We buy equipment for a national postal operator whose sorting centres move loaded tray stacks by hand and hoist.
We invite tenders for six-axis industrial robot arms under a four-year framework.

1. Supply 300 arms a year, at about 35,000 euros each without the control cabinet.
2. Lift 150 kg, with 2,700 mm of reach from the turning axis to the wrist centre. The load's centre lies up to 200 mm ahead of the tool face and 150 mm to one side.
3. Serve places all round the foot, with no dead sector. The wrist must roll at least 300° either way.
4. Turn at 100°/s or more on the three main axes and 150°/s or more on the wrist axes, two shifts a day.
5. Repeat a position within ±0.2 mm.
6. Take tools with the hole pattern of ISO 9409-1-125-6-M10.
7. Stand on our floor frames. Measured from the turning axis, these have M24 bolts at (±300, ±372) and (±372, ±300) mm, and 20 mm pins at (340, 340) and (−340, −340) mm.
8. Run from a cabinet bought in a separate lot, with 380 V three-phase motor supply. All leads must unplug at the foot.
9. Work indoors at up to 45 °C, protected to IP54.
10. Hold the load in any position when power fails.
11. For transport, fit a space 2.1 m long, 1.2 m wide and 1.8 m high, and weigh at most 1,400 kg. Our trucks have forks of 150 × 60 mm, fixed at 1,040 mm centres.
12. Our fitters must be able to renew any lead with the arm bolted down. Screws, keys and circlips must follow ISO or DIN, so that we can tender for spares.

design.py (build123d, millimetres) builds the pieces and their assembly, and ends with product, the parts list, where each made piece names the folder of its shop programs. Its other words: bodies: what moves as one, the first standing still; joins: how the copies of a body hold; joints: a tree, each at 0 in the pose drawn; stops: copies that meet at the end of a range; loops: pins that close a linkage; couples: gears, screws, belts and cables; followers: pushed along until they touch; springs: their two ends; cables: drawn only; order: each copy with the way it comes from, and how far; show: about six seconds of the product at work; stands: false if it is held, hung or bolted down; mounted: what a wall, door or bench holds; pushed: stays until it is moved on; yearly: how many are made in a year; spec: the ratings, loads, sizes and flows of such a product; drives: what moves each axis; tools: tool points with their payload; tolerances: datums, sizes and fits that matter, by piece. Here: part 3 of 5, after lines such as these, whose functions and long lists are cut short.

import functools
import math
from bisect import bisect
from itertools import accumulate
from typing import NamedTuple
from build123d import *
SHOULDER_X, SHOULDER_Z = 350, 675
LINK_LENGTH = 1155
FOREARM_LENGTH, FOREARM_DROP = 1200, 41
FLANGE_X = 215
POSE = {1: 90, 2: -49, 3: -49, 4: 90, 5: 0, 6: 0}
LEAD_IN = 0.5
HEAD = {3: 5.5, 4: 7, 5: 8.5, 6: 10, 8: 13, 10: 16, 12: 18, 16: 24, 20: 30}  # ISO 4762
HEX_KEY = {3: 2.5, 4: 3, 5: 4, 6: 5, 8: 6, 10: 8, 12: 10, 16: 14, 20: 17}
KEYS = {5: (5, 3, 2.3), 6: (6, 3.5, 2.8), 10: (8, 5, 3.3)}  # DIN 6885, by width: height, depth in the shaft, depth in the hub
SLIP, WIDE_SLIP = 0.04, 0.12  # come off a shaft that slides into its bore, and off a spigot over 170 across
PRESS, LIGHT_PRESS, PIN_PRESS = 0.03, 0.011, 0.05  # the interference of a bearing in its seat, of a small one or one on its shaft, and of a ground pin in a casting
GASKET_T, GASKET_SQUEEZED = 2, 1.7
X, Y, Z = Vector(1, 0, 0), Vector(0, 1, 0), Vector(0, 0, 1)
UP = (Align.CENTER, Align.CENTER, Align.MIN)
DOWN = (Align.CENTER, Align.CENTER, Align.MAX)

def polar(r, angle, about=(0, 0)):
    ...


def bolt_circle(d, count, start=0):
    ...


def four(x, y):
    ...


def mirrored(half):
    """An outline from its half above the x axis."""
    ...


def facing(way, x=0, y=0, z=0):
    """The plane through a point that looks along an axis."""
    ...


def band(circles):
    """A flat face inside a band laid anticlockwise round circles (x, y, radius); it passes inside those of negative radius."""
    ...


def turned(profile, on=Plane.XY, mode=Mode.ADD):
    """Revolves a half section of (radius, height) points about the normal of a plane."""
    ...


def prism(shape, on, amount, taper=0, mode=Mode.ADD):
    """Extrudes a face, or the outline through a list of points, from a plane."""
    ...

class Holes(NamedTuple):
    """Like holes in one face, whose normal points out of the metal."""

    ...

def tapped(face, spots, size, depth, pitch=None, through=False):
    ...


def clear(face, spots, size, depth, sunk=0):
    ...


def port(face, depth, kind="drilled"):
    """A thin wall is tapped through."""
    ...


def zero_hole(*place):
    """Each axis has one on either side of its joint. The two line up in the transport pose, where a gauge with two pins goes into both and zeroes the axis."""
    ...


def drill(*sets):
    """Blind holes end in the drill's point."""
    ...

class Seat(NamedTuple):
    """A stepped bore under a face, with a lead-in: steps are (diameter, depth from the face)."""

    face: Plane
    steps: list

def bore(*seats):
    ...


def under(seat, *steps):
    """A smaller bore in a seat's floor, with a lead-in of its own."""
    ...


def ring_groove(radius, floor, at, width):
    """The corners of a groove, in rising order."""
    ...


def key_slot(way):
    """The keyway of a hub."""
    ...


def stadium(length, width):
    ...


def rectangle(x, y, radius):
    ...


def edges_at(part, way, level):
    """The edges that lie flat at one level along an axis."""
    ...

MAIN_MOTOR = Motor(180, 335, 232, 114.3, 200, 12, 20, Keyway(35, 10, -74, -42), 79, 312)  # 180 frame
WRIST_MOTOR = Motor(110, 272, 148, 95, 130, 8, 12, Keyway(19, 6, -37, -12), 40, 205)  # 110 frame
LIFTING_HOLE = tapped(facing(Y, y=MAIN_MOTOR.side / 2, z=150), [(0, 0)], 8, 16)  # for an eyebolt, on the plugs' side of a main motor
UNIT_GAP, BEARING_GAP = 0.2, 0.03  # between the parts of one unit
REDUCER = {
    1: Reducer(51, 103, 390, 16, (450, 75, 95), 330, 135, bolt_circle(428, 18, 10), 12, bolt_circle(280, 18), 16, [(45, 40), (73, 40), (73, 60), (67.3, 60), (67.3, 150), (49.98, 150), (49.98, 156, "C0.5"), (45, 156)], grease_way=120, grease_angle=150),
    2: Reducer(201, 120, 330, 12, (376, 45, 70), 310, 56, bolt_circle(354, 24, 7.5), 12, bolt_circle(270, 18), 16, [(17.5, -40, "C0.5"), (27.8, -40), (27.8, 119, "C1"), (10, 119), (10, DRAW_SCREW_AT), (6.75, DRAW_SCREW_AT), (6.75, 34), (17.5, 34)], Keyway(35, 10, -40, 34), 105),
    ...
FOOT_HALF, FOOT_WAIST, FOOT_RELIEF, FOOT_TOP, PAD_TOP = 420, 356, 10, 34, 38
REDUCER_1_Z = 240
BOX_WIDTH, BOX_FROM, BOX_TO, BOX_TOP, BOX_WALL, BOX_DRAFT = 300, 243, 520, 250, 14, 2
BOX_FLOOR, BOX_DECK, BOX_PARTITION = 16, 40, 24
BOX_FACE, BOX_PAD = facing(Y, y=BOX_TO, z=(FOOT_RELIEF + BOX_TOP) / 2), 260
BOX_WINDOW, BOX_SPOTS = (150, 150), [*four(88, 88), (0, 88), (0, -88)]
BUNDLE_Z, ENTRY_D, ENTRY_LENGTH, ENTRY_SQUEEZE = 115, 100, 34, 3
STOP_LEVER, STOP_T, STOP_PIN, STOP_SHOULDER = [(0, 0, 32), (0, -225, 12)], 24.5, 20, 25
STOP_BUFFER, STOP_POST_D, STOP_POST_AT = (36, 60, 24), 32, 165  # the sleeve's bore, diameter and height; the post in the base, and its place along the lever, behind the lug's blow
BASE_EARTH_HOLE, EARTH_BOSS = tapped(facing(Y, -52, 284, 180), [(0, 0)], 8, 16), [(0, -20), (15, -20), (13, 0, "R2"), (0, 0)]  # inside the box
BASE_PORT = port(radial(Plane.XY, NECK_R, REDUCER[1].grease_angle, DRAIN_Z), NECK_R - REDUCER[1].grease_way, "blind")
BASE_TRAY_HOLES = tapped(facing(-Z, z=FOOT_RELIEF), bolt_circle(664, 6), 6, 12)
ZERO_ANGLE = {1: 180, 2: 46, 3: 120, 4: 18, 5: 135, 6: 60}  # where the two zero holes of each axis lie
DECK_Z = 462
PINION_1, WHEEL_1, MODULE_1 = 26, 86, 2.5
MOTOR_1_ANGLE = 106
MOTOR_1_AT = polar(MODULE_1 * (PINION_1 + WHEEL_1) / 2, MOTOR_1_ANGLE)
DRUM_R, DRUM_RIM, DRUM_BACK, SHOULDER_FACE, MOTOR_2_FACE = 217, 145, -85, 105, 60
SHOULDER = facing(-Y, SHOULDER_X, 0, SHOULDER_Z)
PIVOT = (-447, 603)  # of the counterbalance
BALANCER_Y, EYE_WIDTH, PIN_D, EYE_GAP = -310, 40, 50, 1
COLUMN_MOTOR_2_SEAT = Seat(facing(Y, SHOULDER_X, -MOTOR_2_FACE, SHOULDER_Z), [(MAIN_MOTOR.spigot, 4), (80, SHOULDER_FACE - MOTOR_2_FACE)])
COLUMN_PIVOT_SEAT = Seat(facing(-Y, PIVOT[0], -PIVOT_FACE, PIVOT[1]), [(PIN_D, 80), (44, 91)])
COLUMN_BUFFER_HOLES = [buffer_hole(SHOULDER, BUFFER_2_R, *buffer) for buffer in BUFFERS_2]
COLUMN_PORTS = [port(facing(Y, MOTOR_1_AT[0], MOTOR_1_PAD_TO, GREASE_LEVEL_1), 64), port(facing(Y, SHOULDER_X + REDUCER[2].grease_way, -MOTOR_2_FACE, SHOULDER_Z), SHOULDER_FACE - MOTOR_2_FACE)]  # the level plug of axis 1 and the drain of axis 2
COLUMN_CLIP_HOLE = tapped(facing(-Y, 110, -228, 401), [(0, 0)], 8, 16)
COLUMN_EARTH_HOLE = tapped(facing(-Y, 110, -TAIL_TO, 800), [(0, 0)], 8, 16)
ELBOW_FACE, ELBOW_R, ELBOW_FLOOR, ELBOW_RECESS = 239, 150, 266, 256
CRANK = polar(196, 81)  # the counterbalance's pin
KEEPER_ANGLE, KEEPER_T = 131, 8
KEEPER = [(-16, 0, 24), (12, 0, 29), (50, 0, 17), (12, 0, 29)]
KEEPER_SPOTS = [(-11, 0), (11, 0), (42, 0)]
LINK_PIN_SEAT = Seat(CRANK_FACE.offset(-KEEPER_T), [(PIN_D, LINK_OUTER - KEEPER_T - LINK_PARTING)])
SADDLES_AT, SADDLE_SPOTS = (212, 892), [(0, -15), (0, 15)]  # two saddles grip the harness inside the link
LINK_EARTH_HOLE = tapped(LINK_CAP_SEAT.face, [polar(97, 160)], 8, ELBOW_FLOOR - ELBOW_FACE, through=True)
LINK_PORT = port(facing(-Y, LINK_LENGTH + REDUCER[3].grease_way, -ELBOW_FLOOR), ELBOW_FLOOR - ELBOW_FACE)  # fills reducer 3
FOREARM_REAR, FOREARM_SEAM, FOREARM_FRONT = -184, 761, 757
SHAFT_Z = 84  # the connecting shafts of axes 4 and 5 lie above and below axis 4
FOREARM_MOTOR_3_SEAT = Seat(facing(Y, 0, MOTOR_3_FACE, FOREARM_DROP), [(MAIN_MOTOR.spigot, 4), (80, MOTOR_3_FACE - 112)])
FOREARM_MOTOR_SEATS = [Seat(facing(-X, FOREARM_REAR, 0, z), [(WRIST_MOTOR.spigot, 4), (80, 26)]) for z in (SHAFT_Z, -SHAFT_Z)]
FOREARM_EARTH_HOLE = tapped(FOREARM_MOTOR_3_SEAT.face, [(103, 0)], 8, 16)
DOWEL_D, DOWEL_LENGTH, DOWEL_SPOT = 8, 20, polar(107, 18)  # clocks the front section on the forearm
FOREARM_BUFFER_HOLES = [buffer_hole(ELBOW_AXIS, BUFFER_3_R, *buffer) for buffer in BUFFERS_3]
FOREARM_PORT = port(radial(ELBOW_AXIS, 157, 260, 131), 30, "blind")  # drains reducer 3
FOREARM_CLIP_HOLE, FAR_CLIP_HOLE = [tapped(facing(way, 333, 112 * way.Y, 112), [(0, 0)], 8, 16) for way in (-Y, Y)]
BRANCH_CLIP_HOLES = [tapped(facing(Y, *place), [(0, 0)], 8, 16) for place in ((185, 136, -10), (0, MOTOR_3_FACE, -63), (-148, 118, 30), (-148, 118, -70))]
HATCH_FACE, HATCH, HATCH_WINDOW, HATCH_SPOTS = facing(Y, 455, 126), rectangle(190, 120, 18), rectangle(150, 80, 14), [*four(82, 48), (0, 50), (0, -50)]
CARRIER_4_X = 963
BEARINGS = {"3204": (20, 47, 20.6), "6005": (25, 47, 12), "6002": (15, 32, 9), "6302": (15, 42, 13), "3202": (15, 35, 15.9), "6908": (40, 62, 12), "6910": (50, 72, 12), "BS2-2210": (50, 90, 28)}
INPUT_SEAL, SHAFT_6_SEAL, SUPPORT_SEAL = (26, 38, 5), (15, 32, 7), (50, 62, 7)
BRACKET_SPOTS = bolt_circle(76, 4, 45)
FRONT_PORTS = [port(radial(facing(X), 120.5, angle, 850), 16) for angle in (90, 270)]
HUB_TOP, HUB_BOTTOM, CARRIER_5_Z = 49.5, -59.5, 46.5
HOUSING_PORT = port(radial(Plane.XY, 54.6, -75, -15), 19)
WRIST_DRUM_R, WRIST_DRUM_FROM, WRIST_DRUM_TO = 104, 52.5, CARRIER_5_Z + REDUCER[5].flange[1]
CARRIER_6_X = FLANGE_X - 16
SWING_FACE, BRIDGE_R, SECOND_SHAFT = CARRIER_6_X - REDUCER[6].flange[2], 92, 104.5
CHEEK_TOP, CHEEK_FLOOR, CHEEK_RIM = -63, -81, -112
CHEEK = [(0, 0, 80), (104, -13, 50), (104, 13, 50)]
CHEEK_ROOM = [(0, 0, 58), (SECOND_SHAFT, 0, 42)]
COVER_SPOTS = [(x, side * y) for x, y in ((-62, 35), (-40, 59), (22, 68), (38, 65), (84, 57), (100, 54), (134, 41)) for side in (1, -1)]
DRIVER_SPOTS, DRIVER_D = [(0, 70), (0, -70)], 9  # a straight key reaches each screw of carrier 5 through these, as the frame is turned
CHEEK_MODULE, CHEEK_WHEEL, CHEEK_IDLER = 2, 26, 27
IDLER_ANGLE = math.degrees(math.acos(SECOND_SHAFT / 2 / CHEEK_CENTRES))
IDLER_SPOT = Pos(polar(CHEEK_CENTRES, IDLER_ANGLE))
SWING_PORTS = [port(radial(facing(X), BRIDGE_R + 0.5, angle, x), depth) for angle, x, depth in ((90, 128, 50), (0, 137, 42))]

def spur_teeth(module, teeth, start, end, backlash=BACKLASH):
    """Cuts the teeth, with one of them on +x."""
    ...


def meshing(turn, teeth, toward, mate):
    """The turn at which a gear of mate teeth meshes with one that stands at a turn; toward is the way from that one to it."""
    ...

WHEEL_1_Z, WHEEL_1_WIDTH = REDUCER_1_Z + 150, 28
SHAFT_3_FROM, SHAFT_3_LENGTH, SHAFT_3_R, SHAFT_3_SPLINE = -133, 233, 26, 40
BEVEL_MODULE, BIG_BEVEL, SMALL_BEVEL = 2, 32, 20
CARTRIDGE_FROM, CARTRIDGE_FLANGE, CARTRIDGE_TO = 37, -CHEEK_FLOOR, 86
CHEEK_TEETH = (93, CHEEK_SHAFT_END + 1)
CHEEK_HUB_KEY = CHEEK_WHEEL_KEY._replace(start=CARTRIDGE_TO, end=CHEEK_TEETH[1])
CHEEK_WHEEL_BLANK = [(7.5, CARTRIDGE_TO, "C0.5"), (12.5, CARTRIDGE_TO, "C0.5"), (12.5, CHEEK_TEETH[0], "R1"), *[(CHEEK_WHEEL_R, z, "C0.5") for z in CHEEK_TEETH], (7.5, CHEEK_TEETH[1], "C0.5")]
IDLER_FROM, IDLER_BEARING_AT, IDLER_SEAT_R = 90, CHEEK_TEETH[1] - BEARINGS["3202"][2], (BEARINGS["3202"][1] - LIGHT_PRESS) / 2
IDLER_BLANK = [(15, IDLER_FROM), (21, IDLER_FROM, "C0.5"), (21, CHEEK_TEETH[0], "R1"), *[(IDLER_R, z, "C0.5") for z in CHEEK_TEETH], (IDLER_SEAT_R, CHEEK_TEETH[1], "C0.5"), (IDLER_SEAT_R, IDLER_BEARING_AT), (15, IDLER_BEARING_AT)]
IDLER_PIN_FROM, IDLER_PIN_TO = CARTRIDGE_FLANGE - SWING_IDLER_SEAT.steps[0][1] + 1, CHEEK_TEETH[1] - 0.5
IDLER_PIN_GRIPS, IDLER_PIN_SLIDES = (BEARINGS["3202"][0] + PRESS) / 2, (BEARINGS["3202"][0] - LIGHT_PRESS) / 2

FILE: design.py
IDLER_PIN = [(0, IDLER_PIN_FROM), (IDLER_PIN_GRIPS, IDLER_PIN_FROM, "C1"), (IDLER_PIN_GRIPS, CARTRIDGE_FLANGE), (10.5, CARTRIDGE_FLANGE), (10.5, IDLER_BEARING_AT), (IDLER_PIN_SLIDES, IDLER_BEARING_AT), (IDLER_PIN_SLIDES, IDLER_PIN_TO, "C0.5"), (0, IDLER_PIN_TO)]
IDLER_PIN_HOLE = tapped(facing(Z, z=IDLER_PIN_TO), [(0, 0)], 6, 14)


@functools.cache
def make_cheek_wheel():
    with BuildPart() as wheel:
        turned(CHEEK_WHEEL_BLANK)
        spur_teeth(CHEEK_MODULE, CHEEK_WHEEL, *CHEEK_TEETH)
        key_slot(CHEEK_HUB_KEY)
    return wheel.part


def make_idler_gear():
    with BuildPart() as gear:
        turned(IDLER_BLANK)
        spur_teeth(CHEEK_MODULE, CHEEK_IDLER, *CHEEK_TEETH)
    return gear.part


def make_idler_pin():
    with BuildPart() as pin:
        turned(IDLER_PIN)
        drill(IDLER_PIN_HOLE)
    return pin.part


# Motor 6 stands on a block that is piloted in the tube bearing's seat and holds that bearing in. The block carries the rear bearing and the seal of the axis 6 shaft, shuts the room with an O-ring, and leads the motor's heat into the castings
BRACKET, BRACKET_HEIGHT, BRACKET_SPIGOT = rectangle(112, 112, 10), 88, (47 - SLIP / 2, 4.8)
MOTOR_6_X, REAR_BEARING_AT = FOREARM_FRONT - BRACKET_HEIGHT, 1
REAR_SEAL_AT = REAR_BEARING_AT + BEARINGS["6002"][2] + 1
BRACKET_SEAT = Seat(facing(Z, z=BRACKET_HEIGHT), [(WRIST_MOTOR.spigot, 4), (54, BRACKET_HEIGHT - REAR_SEAL_AT - SHAFT_6_SEAL[2] - 1)])
BRACKET_BEARING_SEAT = under(BRACKET_SEAT, *[(d, BRACKET_HEIGHT - BRACKET_SEAT.steps[1][1] - z) for d, z in ((BEARINGS["6002"][1] - LIGHT_PRESS, REAR_BEARING_AT), (28, -2))])
BRACKET_GROOVE = (27, 2.5, 1.6)  # in the foot: middle radius, width, depth
BRACKET_MOUTH = Seat(facing(-Z, z=-BRACKET_SPIGOT[1]), [(38, 3)])
BRACKET_MOTOR_HOLES = tapped(BRACKET_SEAT.face, WRIST_MOTOR.spots, 8, 20)
BRACKET_FOOT_HOLES = clear(BRACKET_SEAT.face, BRACKET_SPOTS, 8, BRACKET_HEIGHT, 25)
COUPLING_X, COUPLING_LENGTH = MOTOR_6_X + 18, 48
BRACKET_KEY_HOLES = Holes(facing(X, BRACKET[0][0], 12, FOREARM_FRONT - COUPLING_X - COUPLING_LENGTH / 2), [(0, -17), (0, 17)], 10, 40)  # to the coupling's two clamp screws


def make_motor_6_bracket():
    (spigot, length), (ring, width, depth) = BRACKET_SPIGOT, BRACKET_GROOVE
    with BuildPart() as bracket:
        prism(BRACKET, Plane.XY, BRACKET_HEIGHT)
        turned([(0, 0), (spigot / 2, 0), (spigot / 2, -length, f"C{LEAD_IN}"), (0, -length)])
        bore(BRACKET_SEAT, BRACKET_BEARING_SEAT, BRACKET_MOUTH)
        turned(ring_groove(ring - width / 2, ring + width / 2, 0, depth), mode=Mode.SUBTRACT)
        drill(BRACKET_MOTOR_HOLES, BRACKET_FOOT_HOLES, BRACKET_KEY_HOLES)
    return bracket.part


def make_bellows_coupling():
    waves = [(19 - 3 * (k % 2), 15 + 2 * k) for k in range(10)]
    with BuildPart() as coupling:
        turned([(9.5, 0), (20, 0), (20, 15), *waves, (20, 33), (20, COUPLING_LENGTH), (7.5 - SLIP / 2, COUPLING_LENGTH), (7.5 - SLIP / 2, 25), (9.5, 25)])
    return coupling.part


# ---------------------------------------------------------------- covers and tool flange

CASE_5_TOP, CAP_TOP = CARRIER_5_Z + REDUCER[5].flange[2], 157
DRUM_CAP = [(0, 136), (84.5, 136), (84.5, CASE_5_TOP), (99.1, CASE_5_TOP), (99.1, WRIST_DRUM_TO + 0.5), (WRIST_DRUM_R, WRIST_DRUM_TO + 0.5, "C0.5"), (WRIST_DRUM_R, CAP_TOP - 3, "R20"), (34, CAP_TOP + 1), (28, CAP_TOP + 9, "R5"), (0, CAP_TOP + 9)]
DRUM_CAP_HOLES = clear(facing(Z, z=CAP_TOP), REDUCER[5].case_spots, 8, CAP_TOP - CASE_5_TOP, 19)
DRUM_CAP_PORT = port(facing(Z, z=DRUM_CAP[-1][1]), DRUM_CAP[-1][1] - DRUM_CAP[0][1])


def make_drum_cap():
    with BuildPart() as cap:
        turned(DRUM_CAP)
        drill(DRUM_CAP_HOLES, *DRUM_CAP_PORT)
    return cap.part


COVER_T, COVER_RECESS, COVER_EDGE = 15, 5, 8
COVER_HOLES = clear(facing(Z, z=COVER_T), COVER_SPOTS, 6, COVER_T, 7)
COVER_DRIVER_HOLES = Holes(COVER_HOLES.face, DRIVER_SPOTS, DRIVER_D, COVER_T)
COVER_PORT = port(facing(Z, SECOND_SHAFT / 2, -30, COVER_T), COVER_T - COVER_RECESS)  # drains the cheek


def make_cheek_cover():
    with BuildPart() as cover:
        prism(band(CHEEK), Plane.XY, COVER_T)
        fillet(edges_at(cover, Z, COVER_T), COVER_EDGE)
        prism(band(CHEEK_ROOM), Plane.XY, COVER_RECESS, mode=Mode.SUBTRACT)
        drill(COVER_HOLES, COVER_DRIVER_HOLES, *COVER_PORT)
    return cover.part


def make_cheek_gasket():
    with BuildPart() as gasket:
        prism(band(CHEEK), Plane.XY, GASKET_T)
        prism(band(CHEEK_ROOM), Plane.XY, GASKET_T, mode=Mode.SUBTRACT)
        drill(clear(facing(Z, z=GASKET_T), COVER_SPOTS, 6, GASKET_T), Holes(facing(Z, z=GASKET_T), DRIVER_SPOTS, DRIVER_D, GASKET_T))
    return gasket.part


# The leads of motor 6 pass the hatch's cover in split glands, whose holes let their plugs through
HATCH_T, LEAD_GLAND = 5, (32, 1.5)
HATCH_HOLES = clear(facing(Z, z=HATCH_T), HATCH_SPOTS, 6, HATCH_T)
HATCH_GLAND_HOLES = tapped(HATCH_HOLES.face, [(-55, -21), (-55, 21)], LEAD_GLAND[0], HATCH_T, LEAD_GLAND[1], through=True)


def make_hatch_cover():
    with BuildPart() as cover:
        prism(HATCH, Plane.XY, HATCH_T)
        drill(HATCH_HOLES, HATCH_GLAND_HOLES)
    return cover.part


def make_hatch_gasket():
    with BuildPart() as gasket:
        prism(HATCH, Plane.XY, GASKET_T)
        prism(HATCH_WINDOW, Plane.XY, GASKET_T, mode=Mode.SUBTRACT)
        drill(clear(facing(Z, z=GASKET_T), HATCH_SPOTS, 6, GASKET_T))
    return gasket.part


# The holes of ISO 9409-1-125-6-M10, with its centring bore 80 H7 and pin hole 10 H7; the rim is slimmer than that standard's 160
FLANGE_T = FLANGE_X - CARRIER_6_X
TOOL_FLANGE = [(0, 0), (REDUCER[6].carrier / 2, 0), (REDUCER[6].carrier / 2, -3, "C0.3"), (71, -3, "C0.5"), (71, FLANGE_T, "C1"), (40, FLANGE_T, "C0.5"), (40, FLANGE_T - 8), (0, FLANGE_T - 8)]
FLANGE_CARRIER_HOLES = clear(facing(Z, z=FLANGE_T), REDUCER[6].carrier_spots, 8, FLANGE_T, 8.5)
FLANGE_TOOL_HOLES = tapped(facing(Z, z=FLANGE_T), bolt_circle(125, 6, 30), 10, FLANGE_T + 3, through=True)
FLANGE_PIN_HOLE = Holes(facing(Z, z=FLANGE_T), [(62.5, 0)], 10, FLANGE_T + 3, "reamed")
FLANGE_ZERO = zero_hole(Plane.XY, TOOL_FLANGE[4][0], ZERO_ANGLE[6], FLANGE_T / 2)


def make_tool_flange():
    with BuildPart() as flange:
        turned(TOOL_FLANGE)
        drill(FLANGE_CARRIER_HOLES, FLANGE_TOOL_HOLES, FLANGE_PIN_HOLE, FLANGE_ZERO)
    return flange.part


# The elbow cap is pressed into the link and shuts the grease in reducer 3; of steel, it stays as tight in the cold. A puller hooks under its rim
ELBOW_CAP = [(0, 2), (54, 2, "R1"), (54, -14), (60.045, -14, "C1"), (60.045, 0), (78, 0), (78, 3), (85, 3), (85, 14, "R8"), (0, 14)]


def make_elbow_cap():
    with BuildPart() as cap:
        turned(ELBOW_CAP)
    return cap.part


# ---------------------------------------------------------------- counterbalance
# Drawn along z from the rear pivot; x lies along the pins
# Twice 0.75 l of nitrogen at 95 bar, oil filled to 105 bar with the rod at its shortest, at 20 C:
# 21.6 kN on an arm of 181 take 3,900 N m of the 8,360 that weight and payload ask there. A fast move at 45 C peaks at 200 bar, 71 % of the rupture disc's 280

CYLINDER_BORE, BARREL_D, ROD_D = 50, 65, 25  # bore and rod
EYE_R, EYE_NECK = 56, 64
EYE = [(0, 0, EYE_R), (EYE_NECK - 4, -26, 4), (EYE_NECK - 4, 26, 4)]
EYE_BEARING = BEARINGS["BS2-2210"]  # self-aligning, as the rear pin tilts by 0.3 degrees under the pull
EYE_SHOULDER = (EYE_WIDTH - EYE_BEARING[2]) / 2
EYE_SPACER = (PIN_D + 0.1, 62, EYE_SHOULDER + EYE_GAP)
EYE_SEAT = Seat(facing(Z, z=EYE_WIDTH), [(EYE_BEARING[1] - PRESS, EYE_WIDTH - EYE_SHOULDER), (80, EYE_WIDTH)])
EYE_STUD, EYE_STUD_IN = 42, 18  # the rod's eye is tightened on a stud, against flats on the rod, and the rod then turned in its gland to suit the pin
EYE_THREAD = tapped(facing(X, EYE_NECK, 0, EYE_WIDTH / 2), [(0, 0)], 16, 21, through=True)
BARREL_FROM, BARREL_TO = 90, 405
HEAD_FROM, HEAD_TO, HEAD_WIDTH, HEAD_GALLERY = 365, 440, 80, 412
PISTON_LENGTH, PISTON_SOCKET, PISTON_SCREW_AT, ROD_LENGTH = 40, 10, 17, 406
ACCUMULATOR_AT, ACCUMULATOR_TILT, ACCUMULATOR_NECK = (291, 111), 25, 92
PORT_AT = polar(ACCUMULATOR_NECK, -ACCUMULATOR_TILT, ACCUMULATOR_AT)
G_QUARTER = (13.16, 1.337)  # ISO 228 G1/4
BONDED_M18, BONDED_G_QUARTER = (18.7, 26, 1.5), (13.7, 20.6, 2)  # the ports' seals
BAND_WIDTH, BAND_T, BAND_PLAY, LAND_GAP = 9.7, 1.5, 0.03, 0.25  # guide bands keep the piston and the rod off the metal


@functools.cache
def make_eye():
    with BuildPart() as eye:
        prism(band(EYE), Plane.XY, EYE_WIDTH)
        bore(EYE_SEAT)
        drill(EYE_THREAD)
    return eye.part


# The end is bevelled through the barrel's wall for a butt weld, which its spigot backs. It is welded with its slot square to the head;
# the slot clocks the rear eye, and a screw from inside the barrel clamps it
END_R, END_BEVEL, END_SLOT = 35, 8, (EYE_WIDTH + 0.1, 3)
BARREL_RELIEF = (51, 14)  # bored before the weld: takes the spigot, and lets the hone run out behind the piston's travel
END_FROM, END_TO, END_SPIGOT = EYE_NECK - END_SLOT[1], BARREL_FROM + 6, BARREL_RELIEF[0] / 2 - 0.1
CYLINDER_END = [(0, END_FROM), (END_R, END_FROM, "C2"), (END_R, BARREL_FROM - END_BEVEL), (END_R - END_BEVEL, BARREL_FROM), (END_SPIGOT, BARREL_FROM), (END_SPIGOT, END_TO, "C0.5"), (0, END_TO)]
END_HOLE = clear(facing(Z, z=END_TO), [(0, 0)], 16, END_TO - END_FROM, 15)
END_BREATHER = tapped(facing(Y, 0, END_R, EYE_NECK + 9.5), [(0, 0)], 10, 10, 1)
END_VENT = Holes(facing(Z, 0, 20.5, END_TO), [(0, 0)], 5, 24, "blind")
END_VENT_LINK = Holes(END_BREATHER.face, [(0, 0)], 4, 18, "blind")


def make_cylinder_end():
    with BuildPart() as end:
        turned(CYLINDER_END)
        with Locations((0, 0, EYE_NECK)):
            Box(END_SLOT[0], 2 * END_R, END_SLOT[1], align=DOWN, mode=Mode.SUBTRACT)
        drill(END_HOLE, END_BREATHER, END_VENT, END_VENT_LINK)
    return end.part


def make_barrel():
    with BuildPart() as barrel:
        with BuildSketch(Plane.XY.offset(BARREL_FROM)):
            Circle(BARREL_D / 2)
            Circle(CYLINDER_BORE / 2, mode=Mode.SUBTRACT)
        extrude(amount=BARREL_TO - BARREL_FROM)
        with Locations((0, 0, BARREL_FROM)):
            Cylinder(BARREL_RELIEF[0] / 2, BARREL_RELIEF[1], align=UP, mode=Mode.SUBTRACT)
    return barrel.part


# The head is the manifold: one gallery joins the rod side to both accumulators, the gauge, the filling point and the burst plug
HEAD_TOP = 92
HEAD_OUTLINE = mirrored([(HEAD_TO, 46, "R3"), (HEAD_TO - 15, 46, "R11"), (HEAD_TO - 15, HEAD_TOP, "R3"), (PORT_AT[0] + (HEAD_TOP - PORT_AT[1]) * math.tan(math.radians(ACCUMULATOR_TILT)), HEAD_TOP, "R3"), (HEAD_FROM, PORT_AT[1] - (PORT_AT[0] - HEAD_FROM) / math.tan(math.radians(ACCUMULATOR_TILT)), "R3")])
HEAD_SIDE = Plane((-HEAD_WIDTH / 2, 0, 0), x_dir=Z, z_dir=X)
HEAD_SOCKET = Seat(facing(-Z, z=HEAD_FROM), [(BARREL_D + 0.1, BARREL_TO - HEAD_FROM), (CYLINDER_BORE, HEAD_TO - HEAD_FROM)])
HEAD_MOUTH = Seat(facing(Z, z=HEAD_TO), [(CYLINDER_BORE, 5)])
GLAND_SPOTS = bolt_circle(65, 4, 45)
HEAD_GLAND_HOLES = tapped(facing(Z, z=HEAD_TO), GLAND_SPOTS, 8, 16)
PORT_FACES = [Plane((0, side * PORT_AT[1], PORT_AT[0]), x_dir=X, z_dir=(0, side * math.sin(math.radians(ACCUMULATOR_TILT)), -math.cos(math.radians(ACCUMULATOR_TILT)))) for side in (1, -1)]
HEAD_PORTS = [tapped(face, [(0, 0)], 18, 16, 1.5) for face in PORT_FACES]
HEAD_ENDS = [tapped(facing(way, 0, way.Y * HEAD_TOP, HEAD_GALLERY), [(0, 0)], G_QUARTER[0], 13, G_QUARTER[1]) for way in (Y, -Y)]
HEAD_GAUGE_PORT = tapped(facing(-X, -HEAD_WIDTH / 2, 68, HEAD_GALLERY - 3), [(0, 0)], G_QUARTER[0], 13, G_QUARTER[1])
HEAD_PASSAGES = [*[Holes(face, [(0, 0)], 8, 43, "blind") for face in PORT_FACES], *[Holes(end.face, [(0, 0)], 8, HEAD_TOP - 20) for end in HEAD_ENDS], Holes(HEAD_GAUGE_PORT.face, [(0, 0)], 8, HEAD_WIDTH / 2, "blind")]


def make_cylinder_head():
    with BuildPart() as head:
        prism(HEAD_OUTLINE, HEAD_SIDE, HEAD_WIDTH)
        bore(HEAD_SOCKET, HEAD_MOUTH)
        drill(HEAD_GLAND_HOLES, *HEAD_PORTS, *HEAD_ENDS, HEAD_GAUGE_PORT, *HEAD_PASSAGES)
    return head.part


GLAND_FROM, GLAND_FLANGE, GLAND_TO = HEAD_TO - 20, HEAD_TO + 14, HEAD_TO + 24
GLAND_SEAL_AT, ROD_BORE = HEAD_TO - 11, ROD_D / 2 + LAND_GAP
# Inside the gland, from the oil outward: the rod seal, which snaps in behind a lip; the guide band; the wiper
ROD_SEAL, ROD_BAND, ROD_WIPER = GLAND_GROOVES = [(ROD_BORE, 16.5, GLAND_FROM + 4, 6), (ROD_BORE, ROD_D / 2 + BAND_T, HEAD_TO - 3, BAND_WIDTH), (ROD_BORE, 16.5, GLAND_TO - 8, 5)]
SEAL_LIP = 16
GLAND = [(SEAL_LIP, GLAND_FROM, "C1"), (24.97, GLAND_FROM, "C1"), *ring_groove(24.97, 22.5, GLAND_SEAL_AT, 4), (24.97, HEAD_TO), (40, HEAD_TO), (40, GLAND_FLANGE, "C1"), (22, GLAND_FLANGE), (22, GLAND_TO, "C1"), (ROD_BORE, GLAND_TO, "C0.5"),
         *[corner for groove in GLAND_GROOVES for corner in ring_groove(*groove)][:0:-1], (SEAL_LIP, ROD_SEAL[2])]
GLAND_HOLES = clear(facing(Z, z=GLAND_FLANGE), GLAND_SPOTS, 8, GLAND_FLANGE - HEAD_TO)
PISTON_BORE, PISTON_FLOOR = ROD_D + SLIP, PISTON_LENGTH - PISTON_SOCKET
SOCKET_GROOVE = (PISTON_BORE / 2, ROD_D / 2 + 1.15, PISTON_FLOOR + 4, 2)  # its O-ring shuts the way past the screw
PISTON_R = CYLINDER_BORE / 2 - LAND_GAP
PISTON_SEAL, PISTON_BAND = (PISTON_R, 20, 10, 8), (PISTON_R, CYLINDER_BORE / 2 - BAND_T, 24, BAND_WIDTH)  # the band runs on the oil's side of the seal
PISTON = [(13, 0), (PISTON_R, 0, "C1"), *ring_groove(*PISTON_SEAL), *ring_groove(*PISTON_BAND), (PISTON_R, PISTON_LENGTH, "C1"), (PISTON_BORE / 2, PISTON_LENGTH, "C0.5"),
          *ring_groove(*SOCKET_GROOVE)[::-1], (PISTON_BORE / 2, PISTON_FLOOR), (8.25, PISTON_FLOOR), (8.25, PISTON_SCREW_AT), (13, PISTON_SCREW_AT)]
ROD_CHAMFER = 0.5  # leads the seals on
ROD_FLATS = (22, 14)  # across, and along from the eye; they never enter the gland
ROD = [(0, 0), (ROD_D / 2, 0, f"C{ROD_CHAMFER}"), (ROD_D / 2, ROD_LENGTH, f"C{ROD_CHAMFER}"), (0, ROD_LENGTH)]
ROD_THREADS = [tapped(facing(-Z), [(0, 0)], 16, 26), tapped(facing(Z, z=ROD_LENGTH), [(0, 0)], 16, 26)]


def make_gland():
    with BuildPart() as gland:
        turned(GLAND)
        drill(GLAND_HOLES)
    return gland.part


def make_piston():
    with BuildPart() as piston:
        turned(PISTON)
    return piston.part


def make_piston_rod():
    with BuildPart() as rod:
        turned(ROD)
        across, length = ROD_FLATS
        with Locations(*[(side * (across + ROD_D) / 2, 0, ROD_LENGTH) for side in (1, -1)]):
            Box(ROD_D, ROD_D, length, align=DOWN, mode=Mode.SUBTRACT)
        drill(*ROD_THREADS)
    return rod.part


def make_rod_bellows(length):
    """From its cuff on the gland's nose to its cuff on the rod; both are stretched on."""
    folds, crest, root, wall = 8, 41, 19, 5  # the wall is measured along the radius; the folds are deep enough for the whole stroke
    nose, rod = 0.97 * 22, 0.97 * ROD_D / 2
    step = (length - 38) / (2 * folds)
    pleats = [(crest if k % 2 else root, 12 + step * k) for k in range(1, 2 * folds + 1)]
    with BuildPart() as bellows:
        turned([(nose, 0), (25, 0), (25, 11), *pleats, (16, length - 22), (16, length), (rod, length), (rod, length - 24), *[(r - wall, z) for r, z in pleats[::-1]], (nose, 12)])
    return bellows.part


@functools.cache
def make_accumulator():
    """The port's face lies on z = 0."""
    middle = ACCUMULATOR_NECK
    with BuildPart() as bottle:
        turned([(0, -14), (9, -14, "C1"), (9, 0), (15, 0), (15, middle - 66), (40, middle - 57, "R30"), (68, middle - 12, "R55"), (58, middle + 46, "R32"), (13, middle + 66), (13, middle + 96, "R3"), (0, middle + 96)])
        with Locations((0, 0, middle)):  # the weld between its two shells
            Torus(64.5, 2.5)
        with BuildSketch(Plane.XY.offset(3)):
            RegularPolygon(18, 6, major_radius=False)
        extrude(amount=16)
    return bottle.part


def make_gauge_case():
    with BuildPart() as case:
        turned([(0, -12), (G_QUARTER[0] / 2, -12, "C1"), (G_QUARTER[0] / 2, 0), (10.5, 0), (10.5, 10), (32, 10, "R3"), (32, 38, "R2"), (29, 38), (29, 34), (0, 34)])
        with BuildSketch(Plane.XY.offset(35)):
            with Locations(Rot(0, 0, 15)):
                Rectangle(44, 2)
            Circle(3)
        extrude(amount=1.5)
        Cylinder(1.5, 36, align=UP)
    return case.part


def make_gauge_dial():
    with BuildPart() as dial:
        turned([(1.5, 34), (29, 34), (29, 35), (1.5, 35)])
        with BuildSketch(Plane.XY.offset(35)):  # a tick for each 20 bar
            with PolarLocations(25, 21, -135, 270, endpoint=True):
                Rectangle(5, 0.8)
        extrude(amount=-0.3, mode=Mode.SUBTRACT)
    return dial.part


def hexagon_fitting(thread, length, across, nose):
    with BuildPart() as fitting:
        turned([(0, -length), (thread / 2, -length, "C0.8"), (thread / 2, 1), (nose[0] / 2, 1), (nose[0] / 2, nose[1], "C1"), (0, nose[1])])
        with BuildSketch():
            RegularPolygon(across / 2, 6, major_radius=False)
        extrude(amount=8)
    return fitting.part


KEEPER_GAP = 0.5  # the rear pin ends short of its keeper, which so clamps the bearing's inner ring
REAR_PIN_PROUD = EYE_WIDTH + 2 * EYE_GAP - KEEPER_GAP
REAR_PIN_LENGTH, CRANK_PIN_LENGTH = COLUMN_PIVOT_SEAT.steps[0][1] + REAR_PIN_PROUD, LINK_PIN_SEAT.steps[0][1] - 2
REAR_PIN_HOLES = tapped(facing(Z), [(-15, 0), (15, 0)], 8, 16)
CRANK_PIN_HOLES = tapped(facing(Z), KEEPER_SPOTS[:2], 10, 20)
REAR_KEEPER_D = 84

PIN_SLIDES, PIN_GRIPS = PIN_D / 2 - 0.015, (PIN_D + PIN_PRESS) / 2
REAR_PIN = [(0, -REAR_PIN_LENGTH), (PIN_GRIPS, -REAR_PIN_LENGTH, "C1.5"), (PIN_GRIPS, -EYE_WIDTH - 3), (PIN_SLIDES, -EYE_WIDTH - 2), (PIN_SLIDES, 0, "C0.5"), (0, 0)]
CRANK_PIN = [(0, -CRANK_PIN_LENGTH), (PIN_SLIDES, -CRANK_PIN_LENGTH, "C1.5"), (PIN_SLIDES, 0, "C0.5"), (0, 0)]


def make_rear_pin():
    with BuildPart() as pin:
        turned(REAR_PIN)
        drill(REAR_PIN_HOLES)
    return pin.part


def make_crank_pin():
    with BuildPart() as pin:
        turned(CRANK_PIN)
        drill(CRANK_PIN_HOLES)
    return pin.part


def make_rear_keeper():
    with BuildPart() as keeper:
        Cylinder(REAR_KEEPER_D / 2, KEEPER_T, align=UP)
        drill(clear(facing(Z, z=KEEPER_T), REAR_PIN_HOLES.spots, 8, KEEPER_T))
    return keeper.part


def make_crank_keeper():
    with BuildPart() as keeper:
        prism(band([(x, y, r - 0.8) for x, y, r in KEEPER]), Plane.XY, KEEPER_T)
        drill(clear(facing(Z, z=KEEPER_T), KEEPER_SPOTS, 10, KEEPER_T))
    return keeper.part


# ---------------------------------------------------------------- stops


@functools.cache
def rubber_buffer(d, height, thread, stud):
    with BuildPart() as buffer:
        turned([(0, -stud), (thread / 2, -stud), (thread / 2, 0), (d / 2, 0), (d / 2, height, "R3"), (0, height)])
    return buffer.part


# The trailing stop lets axis 1 turn further than once round: the ring's lug swings it against one of two sleeved posts.
# The lever is long, so that the lug, coming round from the other end, meets it at a pressure angle of 49 degrees: it would take a friction of 0.8 to jam.
# The drive's peak torque puts 48 kN on a post, at 185 MPa, and 7 kN on the pivot. The brakes stop a move at working speed; a stop that has been struck is renewed
STOP_HOLE = Holes(facing(Z, z=STOP_T), [(0, 0)], STOP_PIN, STOP_T, "reamed")
STOP_POST_R, STOP_POST_ROOT = (STOP_POST_D + PIN_PRESS) / 2, BOX_DECK - 1
STOP_POST = [(0, -STOP_POST_ROOT), (STOP_POST_R, -STOP_POST_ROOT, "C1"), (STOP_POST_R, 0), (STOP_BUFFER[0] / 2, 0), (STOP_BUFFER[0] / 2, STOP_SHOULDER, "C1"), (0, STOP_SHOULDER)]


def make_stop_post():
    with BuildPart() as post:
        turned(STOP_POST)
    return post.part


def make_trailing_stop():
    with BuildPart() as lever:
        prism(band(STOP_LEVER), Plane.XY, STOP_T)
        drill(STOP_HOLE)
    return lever.part


def make_stop_pivot():
    """ISO 7379 shoulder screw; its shoulder stands on z = 0."""
    with BuildPart() as screw:
        turned([(0, -22), (8, -22, "C1"), (8, 0), (STOP_PIN / 2 - 0.03, 0), (STOP_PIN / 2 - 0.03, STOP_SHOULDER), (15, STOP_SHOULDER), (15, STOP_SHOULDER + 14, "C1"), (0, STOP_SHOULDER + 14)])
        with BuildSketch(Plane.XY.offset(STOP_SHOULDER + 14)):
            RegularPolygon(5, 6, major_radius=False)
        extrude(amount=-8, mode=Mode.SUBTRACT)
    return screw.part


# ---------------------------------------------------------------- connector plate and encoder board

PLATE, PLATE_T = rectangle(196, 196, 8), 4
SOCKET_AT, SOCKET_CUTOUT = [(0, 36), (0, -36)], (112, 35)  # rectangular connector, size 24 B
SOCKET_SPOTS = four(65, 16)
BOARD_SIZE, BOARD_CORNER, BOARD_T, BOARD_AT, BOARD_STANDOFF = (110, 72), 3, 1.6, (0, -36), 40
CELL_AT, CELL_PEGS = (-33, -11), [(2.75, 6), (49.23, -6)]  # Keystone 2460 holder: its plus pin, and its pegs from there
BOARD_SPOTS = four(48, 29)
ENCODER_PLUGS, RIBBON_PLUG = {n: (16 * (n - 3.5), 16) for n in range(1, 7)}, (0, -26)
PLATE_HOLES = clear(facing(Z, z=PLATE_T), BOX_SPOTS, 6, PLATE_T)
PLATE_SOCKET_HOLES = tapped(PLATE_HOLES.face, [(x + u, y + v) for x, y in SOCKET_AT for u, v in SOCKET_SPOTS], 4, PLATE_T, through=True)
PLATE_BOARD_HOLES = tapped(PLATE_HOLES.face, [(BOARD_AT[0] + x, BOARD_AT[1] + y) for x, y in BOARD_SPOTS], 4, PLATE_T, through=True)


def make_connector_plate():
    with BuildPart() as plate:
        prism(PLATE, Plane.XY, PLATE_T)
        for x, y in SOCKET_AT:
            prism(rectangle(*SOCKET_CUTOUT, 2), facing(Z, x, y), PLATE_T, mode=Mode.SUBTRACT)
        drill(PLATE_HOLES, PLATE_SOCKET_HOLES, PLATE_BOARD_HOLES)
    return plate.part


def make_box_gasket():
    with BuildPart() as gasket:
        prism(PLATE, Plane.XY, GASKET_T)
        prism(rectangle(*BOX_WINDOW, 15), Plane.XY, GASKET_T, mode=Mode.SUBTRACT)
        drill(clear(facing(Z, z=GASKET_T), BOX_SPOTS, 6, GASKET_T))
    return gasket.part


def make_socket():
    with BuildPart() as socket:
        prism(rectangle(140, 43, 4), Plane.XY, 4)
        prism(rectangle(118, 43, 5), Plane.XY, 29)
        prism(rectangle(108, 33, 3), Plane.XY, -20)
        prism(rectangle(110, 35, 3), Plane.XY.offset(29), -14, mode=Mode.SUBTRACT)
        drill(clear(facing(Z, z=4), SOCKET_SPOTS, 4, 4))
    return socket.part


def make_encoder_board():
    with BuildPart() as board:
        prism(rectangle(*BOARD_SIZE, BOARD_CORNER), Plane.XY, BOARD_T)
        drill(Holes(facing(Z, z=BOARD_T), BOARD_SPOTS, 4.3, BOARD_T), Holes(facing(Z, *CELL_AT, BOARD_T), CELL_PEGS, 2.64, BOARD_T))
    return board.part


STANDOFF_THREAD = tapped(facing(Z, z=BOARD_STANDOFF), [(0, 0)], 4, 10)


def make_standoff():
    with BuildPart() as standoff:
        with BuildSketch():
            RegularPolygon(3.5, 6, major_radius=False)
        extrude(amount=BOARD_STANDOFF)
        Cylinder(2, PLATE_T, align=DOWN)
        drill(STANDOFF_THREAD)
    return standoff.part


# ---------------------------------------------------------------- standard parts


@functools.cache
def cap_screw(size, length):
    """ISO 4762."""
    with BuildPart() as screw:
        turned([(0, -length), (size / 2, -length, "C0.6"), (size / 2, 0), (HEAD[size] / 2, 0), (HEAD[size] / 2, size, f"C{size / 10}"), (0, size)])
        with BuildSketch(Plane.XY.offset(size)):
            RegularPolygon(HEX_KEY[size] / 2, 6, major_radius=False)
        extrude(amount=-0.55 * size, mode=Mode.SUBTRACT)
    return screw.part


def set_screw(size, length):
    """ISO 4026."""
    with BuildPart() as screw:
        turned([(0, -length), (size / 2, -length, f"C{size / 8}"), (size / 2, 0), (0, 0)])
        with BuildSketch():
            RegularPolygon(size / 4, 6, major_radius=False)
        extrude(amount=-size / 3, mode=Mode.SUBTRACT)
    return screw.part


def screw_plug(thread, length, collar, key):
    """DIN 908."""
    with BuildPart() as plug:
        turned([(0, -length), (thread / 2, -length, "C1"), (thread / 2, 0), (collar / 2, 0), (collar / 2, 4), (0, 4)])
        with BuildSketch(Plane.XY.offset(4)):
            RegularPolygon(key / 2, 6, major_radius=False)
        extrude(amount=-7, mode=Mode.SUBTRACT)
    return plug.part


@functools.cache
def annulus(inside, outside, width):
    with BuildPart() as ring:
        with BuildSketch():
            Circle(outside / 2)
            if inside:
                Circle(inside / 2, mode=Mode.SUBTRACT)
        extrude(amount=width)
    return ring.part


def raceway(size, gap=0):
    """Between the two rings of a bearing; the rolling elements are drawn as a rib of the inner one."""
    d, outside, width = BEARINGS[size]
    land, rib = d / 2 + 0.2 * (outside - d) + gap, d / 2 + 0.33 * (outside - d) + gap
    return [(land, 0), (land, width / 3 - gap), (rib, width / 3 - gap), (rib, width * 2 / 3 + gap), (land, width * 2 / 3 + gap), (land, width)]


@functools.cache
def inner_ring(size):
    d, _, width = BEARINGS[size]
    with BuildPart() as ring:
        turned([(d / 2, 0), *raceway(size), (d / 2, width)])
    return ring.part


@functools.cache
def outer_ring(size):
    _, outside, width = BEARINGS[size]
    with BuildPart() as ring:
        turned([(outside / 2, 0), *raceway(size, BEARING_GAP), (outside / 2, width)])
    return ring.part


def circlip(groove, thickness, back):
    """Sprung into its groove. back: its width opposite the gap, negative in a bore."""
    r, width = groove / 2, abs(back)
    edge, floor = Pos(0, 0.2 * back) * Circle(r + 0.8 * back), Circle(r)
    with BuildPart() as clip:
        with BuildSketch():
            add(edge - floor if back > 0 else floor - edge)
            lugs = [polar(r + 0.75 * back, -90 + side * math.degrees(1.5 * width / r)) for side in (1, -1)]
            with Locations(*lugs):
                Circle(0.72 * width)
                Circle(0.3 * width, mode=Mode.SUBTRACT)
            Rectangle(2.2 * width, 2 * r, align=(Align.CENTER, Align.MAX), mode=Mode.SUBTRACT)
        extrude(amount=thickness)
    return clip.part


@functools.cache
def parallel_key(way):
    with BuildPart() as key:
        extrude(stadium(way.end - way.start, way.width), KEYS[way.width][0])
    return key.part


def lip_seal(shaft, outside, width):
    with BuildPart() as seal:
        turned([(shaft / 2 + 1, 0), (outside / 2, 0), (outside / 2, width), (outside / 2 - 2, width), (outside / 2 - 2, 2), (shaft / 2 + 3, 2), (shaft / 2 + 3, width - 1), (shaft / 2, width - 2), (shaft / 2, width - 3)])
    return seal.part


def cup_seal(inside, outside, height, inner_lip, outer_lip):
    """Its lips open to +z, toward the pressure; they are drawn free, and the groove squeezes them."""
    r, w = inside / 2, (outside - inside) / 2
    with BuildPart() as seal:
        turned([(r + w * u, height * v) for u, v in ((0.5, 0.55), (0.3, 1), (0.08, 1), (-inner_lip / w, 0.82), (0.05, 0), (0.95, 0), (1 + outer_lip / w, 0.82), (0.92, 1), (0.7, 1))])
    return seal.part


def guide_band(inside, outside):
    """Slit, so that it opens over the piston or curls into the gland."""
    with BuildPart() as strip:
        with BuildSketch(Plane.XY.offset(0.1)):
            Circle(outside / 2)
            Circle(inside / 2, mode=Mode.SUBTRACT)
            Rectangle(outside, 2, align=(Align.MIN, Align.CENTER), mode=Mode.SUBTRACT)
        extrude(amount=BAND_WIDTH - 0.2)
    return strip.part


def o_ring(inside, cord):
    with BuildPart() as ring:
        Torus((inside + cord) / 2, cord / 2)
    return ring.part


SLEEVE_D, BRANCH_D, PAIR_D = 42, 22, 16  # of the harness's two loops; of the leads of motor 3, or of both rear motors; of the leads of one rear motor


def clip_loop(d):
    """The middle of a P-clip's loop, from its screw."""
    return d / 2 + 17, 0, d / 2 + 3


@functools.cache
def p_clip(d):
    x, _, r = clip_loop(d)
    with BuildPart() as clip:
        with BuildSketch(Plane.XZ):
            with Locations((x, r)):
                Circle(r)
            with Locations((-11, 0)):
                Rectangle(x + 11, 3, align=(Align.MIN, Align.MIN))
            with Locations((x, r)):
                Circle(d / 2 + 0.5, mode=Mode.SUBTRACT)
        extrude(amount=10, both=True)
        drill(clear(facing(Z, z=3), [(0, 0)], 8, 3))
    return clip.part


BUNDLE_D, SADDLE_FOOT, SADDLE_LOOP = 40, 10, 33
SADDLE_THREADS = tapped(facing(-Z), SADDLE_SPOTS, 6, SADDLE_FOOT, through=True)


def make_harness_saddle():
    """Its strap is drawn shut."""
    with BuildPart() as saddle:
        Box(20, 44, SADDLE_FOOT, align=UP)
        turned([(BUNDLE_D / 2, -10), (BUNDLE_D / 2 + 4, -10), (BUNDLE_D / 2 + 4, 10), (BUNDLE_D / 2, 10)], facing(X, z=SADDLE_LOOP))
        drill(SADDLE_THREADS)
    return saddle.part


# Where the leads lie, across the bundle that goes up the arm and across the one that rises through axis 1
POWER_D, ENCODER_D, EARTH_D = {1: 14, 2: 14, 3: 14, 4: 9, 5: 9, 6: 9}, 7, 5
LEAD_D = {f"power {n}": d for n, d in POWER_D.items()} | {f"encoder {n}": ENCODER_D for n in POWER_D} | {body: EARTH_D for body in ("column", "link arm", "forearm")}
ARM_BUNDLE = {"power 3": (0, -12.5), "encoder 3": (11, -7.5), "power 4": (13, 2), "encoder 4": (9, 10.5), "power 5": (0, 13), "encoder 5": (-9, 10.5), "power 6": (-13, 2), "encoder 6": (-11, -7.5), "link arm": (3, 1), "forearm": (-3, 1)}
ARM_BUNDLE_AT, LEAD_PLAY = -11, 0.2
RISER_BUNDLE = {lead: (u, v + ARM_BUNDLE_AT) for lead, (u, v) in ARM_BUNDLE.items()} | {"power 1": (-8.5, 21), "power 2": (8.5, 21), "encoder 1": (-22, 13), "encoder 2": (22, 13), "column": (25, -2)}


def lead_holes(on, length):
    """Through a split rubber insert, which is drawn closed on its leads."""
    drill(*[Holes(on, [spot], LEAD_D[lead] + LEAD_PLAY, length) for lead, spot in RISER_BUNDLE.items()])


def harness_clamp(drop, across):
    """A pipe clamp on a stud with its lock nut; its two halves and their insert are drawn as one."""
    with BuildPart() as clamp:
        add(hexagon_fitting(10, 12, 16, (10, drop - 35)))
        turned([(0, -10), (38, -10), (38, 10), (0, 10)], facing(Y, z=drop))
        lead_holes(Plane((0, 10, drop), x_dir=across, z_dir=Y), 20)
    return clamp.part


def make_entry_seal():
    """Its screws swell it in the hole and on the leads; they and its pressure plates are drawn as one with the rubber."""
    with BuildPart() as seal:
        Cylinder(ENTRY_D / 2 + ENTRY_SQUEEZE, ENTRY_LENGTH, align=UP)
        lead_holes(facing(Z, z=ENTRY_LENGTH), ENTRY_LENGTH)
    return seal.part


LUG_T, LUG_END = 1, (22, 0, 3.5)


def make_earth_lug():
    with BuildPart() as lug:
        prism(band([(0, 0, 7), (LUG_END[0] - 8, 0, 3)]), Plane.XY, LUG_T)
        with Locations(facing(-X, *LUG_END)):
            Cylinder(LUG_END[2] - 0.1, 10, align=UP)
        drill(Holes(facing(Z, z=LUG_T), [(0, 0)], 8.4, LUG_T))
    return lug.part


NUT_THREAD = tapped(facing(Z, z=6.8), [(0, 0)], 8, 6.8, through=True)


@functools.cache
def make_wrist_nut():
    """ISO 4032 M8."""
    with BuildPart() as nut:
        with BuildSketch():
            RegularPolygon(6.5, 6, major_radius=False)
        extrude(amount=6.8)
        drill(NUT_THREAD)
    return nut.part


def make_dowel():
    with BuildPart() as dowel:
        r, half = (DOWEL_D + LIGHT_PRESS) / 2, DOWEL_LENGTH / 2
        turned([(0, -half), (r, -half, "C0.6"), (r, half, "C0.6"), (0, half)])
    return dowel.part


def make_cable_gland():
    """Its insert is drawn down on a 9 mm lead."""
    with BuildPart() as gland:
        add(hexagon_fitting(LEAD_GLAND[0], 9, 36, (34, 26)))
        Cylinder(8, 36, mode=Mode.SUBTRACT)
        Cylinder((POWER_D[6] + LEAD_PLAY) / 2, 60, mode=Mode.SUBTRACT)
    return gland.part


# ---------------------------------------------------------------- where the links and units stand

LINK = Pos(SHOULDER_X, 0, SHOULDER_Z) * Rot(0, POSE[2] - 90, 0)
ELBOW_AT = (LINK * Pos(LINK_LENGTH, 0, 0)).position
FORE = Pos(ELBOW_AT - Z * FOREARM_DROP)
WRIST = FORE * Pos(FOREARM_LENGTH, 0, 0)
PIVOT_AT, CRANK_AT = Vector(PIVOT[0], BALANCER_Y, PIVOT[1]), (LINK * Pos(CRANK[0], BALANCER_Y, CRANK[1])).position
EYE_TO_EYE, ROD_WAY = (CRANK_AT - PIVOT_AT).length, (CRANK_AT - PIVOT_AT).normalized()
CYLINDER = Plane(PIVOT_AT, x_dir=Y, z_dir=ROD_WAY).location
ROD_FROM = EYE_TO_EYE - EYE_NECK - ROD_LENGTH
PISTON_FROM = ROD_FROM - PISTON_FLOOR
BELLOWS_FROM, BELLOWS_TO = GLAND_FLANGE, EYE_TO_EYE - EYE_NECK - ROD_FLATS[1] - 1
EYES = [CYLINDER * Plane((-EYE_WIDTH / 2, 0, z), x_dir=way, z_dir=X).location for z, way in ((0, Z), (EYE_TO_EYE, -Z))]


def at(way, x=0, y=0, z=0, turn=0):
    return facing(way, x, y, z).location * Rot(0, 0, turn)


def up(z):
    return Pos(0, 0, z)


def along(place, way=Z):
    """Where an axis of a placed piece points."""
    return (place * Pos(way)).position - place.position


MESH_1 = MOTOR_1_ANGLE + 180 / PINION_1
MITRE_TURN = 180 / SMALL_BEVEL
IDLER_TURN = meshing(MITRE_TURN, CHEEK_WHEEL, IDLER_ANGLE, CHEEK_IDLER)
INPUT_6_TURN = meshing(IDLER_TURN, CHEEK_IDLER, -IDLER_ANGLE, CHEEK_WHEEL) - MITRE_TURN
CASE = {1: up(REDUCER_1_Z), 2: LINK * at(-Y, y=-SHOULDER_FACE), 3: FORE * at(Y, 0, -ELBOW_FACE, FOREARM_DROP), 4: FORE * at(-X, CARRIER_4_X), 5: WRIST * up(CARRIER_5_Z), 6: WRIST * at(-X, CARRIER_6_X)}
CARRIER = CASE | {2: SHOULDER.offset(SHOULDER_FACE).location, 3: LINK * at(Y, LINK_LENGTH, -ELBOW_FACE)}
INPUT = CASE | {1: CASE[1] * Rot(0, 0, MOTOR_1_ANGLE), 2: CARRIER[2], 5: CASE[5] * Rot(0, 0, 180 / BIG_BEVEL), 6: CASE[6] * Rot(0, 0, INPUT_6_TURN)}
ROTOR = {1: at(Z, *MOTOR_1_AT, DECK_Z, MESH_1), 2: COLUMN_MOTOR_2_SEAT.face.location, 3: FORE * FOREARM_MOTOR_3_SEAT.face.location, 4: FORE * FOREARM_MOTOR_SEATS[0].face.location, 5: FORE * FOREARM_MOTOR_SEATS[1].face.location, 6: FORE * at(-X, MOTOR_6_X)}
MOTOR = {n: place * Rot(0, 0, {1: 90 - MESH_1, 2: 0}.get(n, -90)) for n, place in ROTOR.items()}
FRAME = {n: MAIN_MOTOR if n < 4 else WRIST_MOTOR for n in ROTOR}
WHEEL_1_AT = up(WHEEL_1_Z) * Rot(0, 0, MOTOR_1_ANGLE)
SIDE_SHAFTS = [FORE * at(X, z=z) for z in (SHAFT_Z, -SHAFT_Z)]
NECK_LINE = WRIST * at(-X)
CARTRIDGES = [WRIST * at(-Z, x) for x in (0, SECOND_SHAFT)]
CHEEK_SHAFTS = [place * Rot(0, 0, MITRE_TURN + turn) for place, turn in zip(CARTRIDGES, (0, INPUT_6_TURN))]
SMALL_BEVELS = [NECK_LINE, *CHEEK_SHAFTS, WRIST * at(X, SECOND_SHAFT, turn=-INPUT_6_TURN)]
IDLER_AT = CARTRIDGES[0] * IDLER_SPOT
COVER_AT = WRIST * at(-Z, z=CHEEK_RIM - GASKET_SQUEEZED)
SHAFT_3_AT = FORE * at(Y, 0, SHAFT_3_FROM, FOREARM_DROP)
BRACKET_AT = FORE * at(-X, FOREARM_FRONT)
BUFFERS = [*[holes.face.location for holes in COLUMN_BUFFER_HOLES], *[FORE * holes.face.location for holes in FOREARM_BUFFER_HOLES]]
PORTS = [place * each.plug for place, ports in ((Location(), COLUMN_PORTS), (LINK, [LINK_PORT]), (FORE, [FOREARM_PORT, *FRONT_PORTS]), (WRIST, [HOUSING_PORT, DRUM_CAP_PORT, *SWING_PORTS]),
                                               (COVER_AT, [COVER_PORT]), (Location(), [BASE_PORT])) for each in ports]
HATCH_AT = FORE * HATCH_FACE.offset(GASKET_SQUEEZED).location
ENTRY_AT = Plane((0, BOX_FROM + ENTRY_LENGTH, BUNDLE_Z), x_dir=X, z_dir=-Y).location
SEALED_PORTS = [(face, BONDED_M18) for face in PORT_FACES] + [(holes.face, BONDED_G_QUARTER) for holes in (HEAD_GAUGE_PORT, HEAD_ENDS[0])]
ON_SEALS = [CYLINDER * face.offset(seal[2]).location for face, seal in SEALED_PORTS]
CLIPS = [COLUMN_CLIP_HOLE.face.location * Rot(0, 0, 38), FORE * FOREARM_CLIP_HOLE.face.location * Rot(0, 0, 160), FORE * FAR_CLIP_HOLE.face.location * Rot(0, 0, 200)]
FAR_CLIPS = [FORE * holes.face.location * Rot(0, 0, turn) for holes, turn in zip(BRANCH_CLIP_HOLES, (65, 90, 135, 90))]
BRANCH_CLIPS, PAIR_CLIPS = [*FAR_CLIPS[:2], MOTOR[3] * LIFTING_HOLE.face.location * Rot(0, 0, 180)], FAR_CLIPS[2:]
TRAY_AT = BASE_TRAY_HOLES.face.location
EARTHS = {
    "base": BASE_EARTH_HOLE.seats()[0] * Rot(0, 0, 180 - 35), "column": COLUMN_EARTH_HOLE.seats()[0] * Rot(0, 0, -100),
    "link arm": LINK * LINK_EARTH_HOLE.seats()[0] * Rot(0, 0, -105), "forearm": FORE * FOREARM_EARTH_HOLE.seats()[0] * Rot(0, 0, -15),
}
POCKETS = [Rot(0, 0, turn) * up(PAD_TOP) for turn in (0, 180)]
PLATE_AT = BOX_FACE.location * up(GASKET_SQUEEZED)
BOARD_PLACE = PLATE_AT * Pos(*BOARD_AT, -BOARD_STANDOFF) * Rot(0, 180, 0)
REAR_PIN_AT = COLUMN_PIVOT_SEAT.face.offset(REAR_PIN_PROUD).location
CRANK_PIN_AT = LINK * LINK_PIN_SEAT.face.location
FLANGE_AT = WRIST * at(X, CARRIER_6_X)
CIRCLIP_47, CIRCLIP_20, CIRCLIP_45 = (49.5, 1.75, -4.4), (19, 1.2, 2.6), (42.5, 1.75, 4.7)


def screws(place, holes, size, length, lift=0):
    return [place * seat * up(lift) * cap_screw(size, length) for seat in holes.seats()]


def keys(way, *places):
    return [place * way.place * parallel_key(way) for place in places]
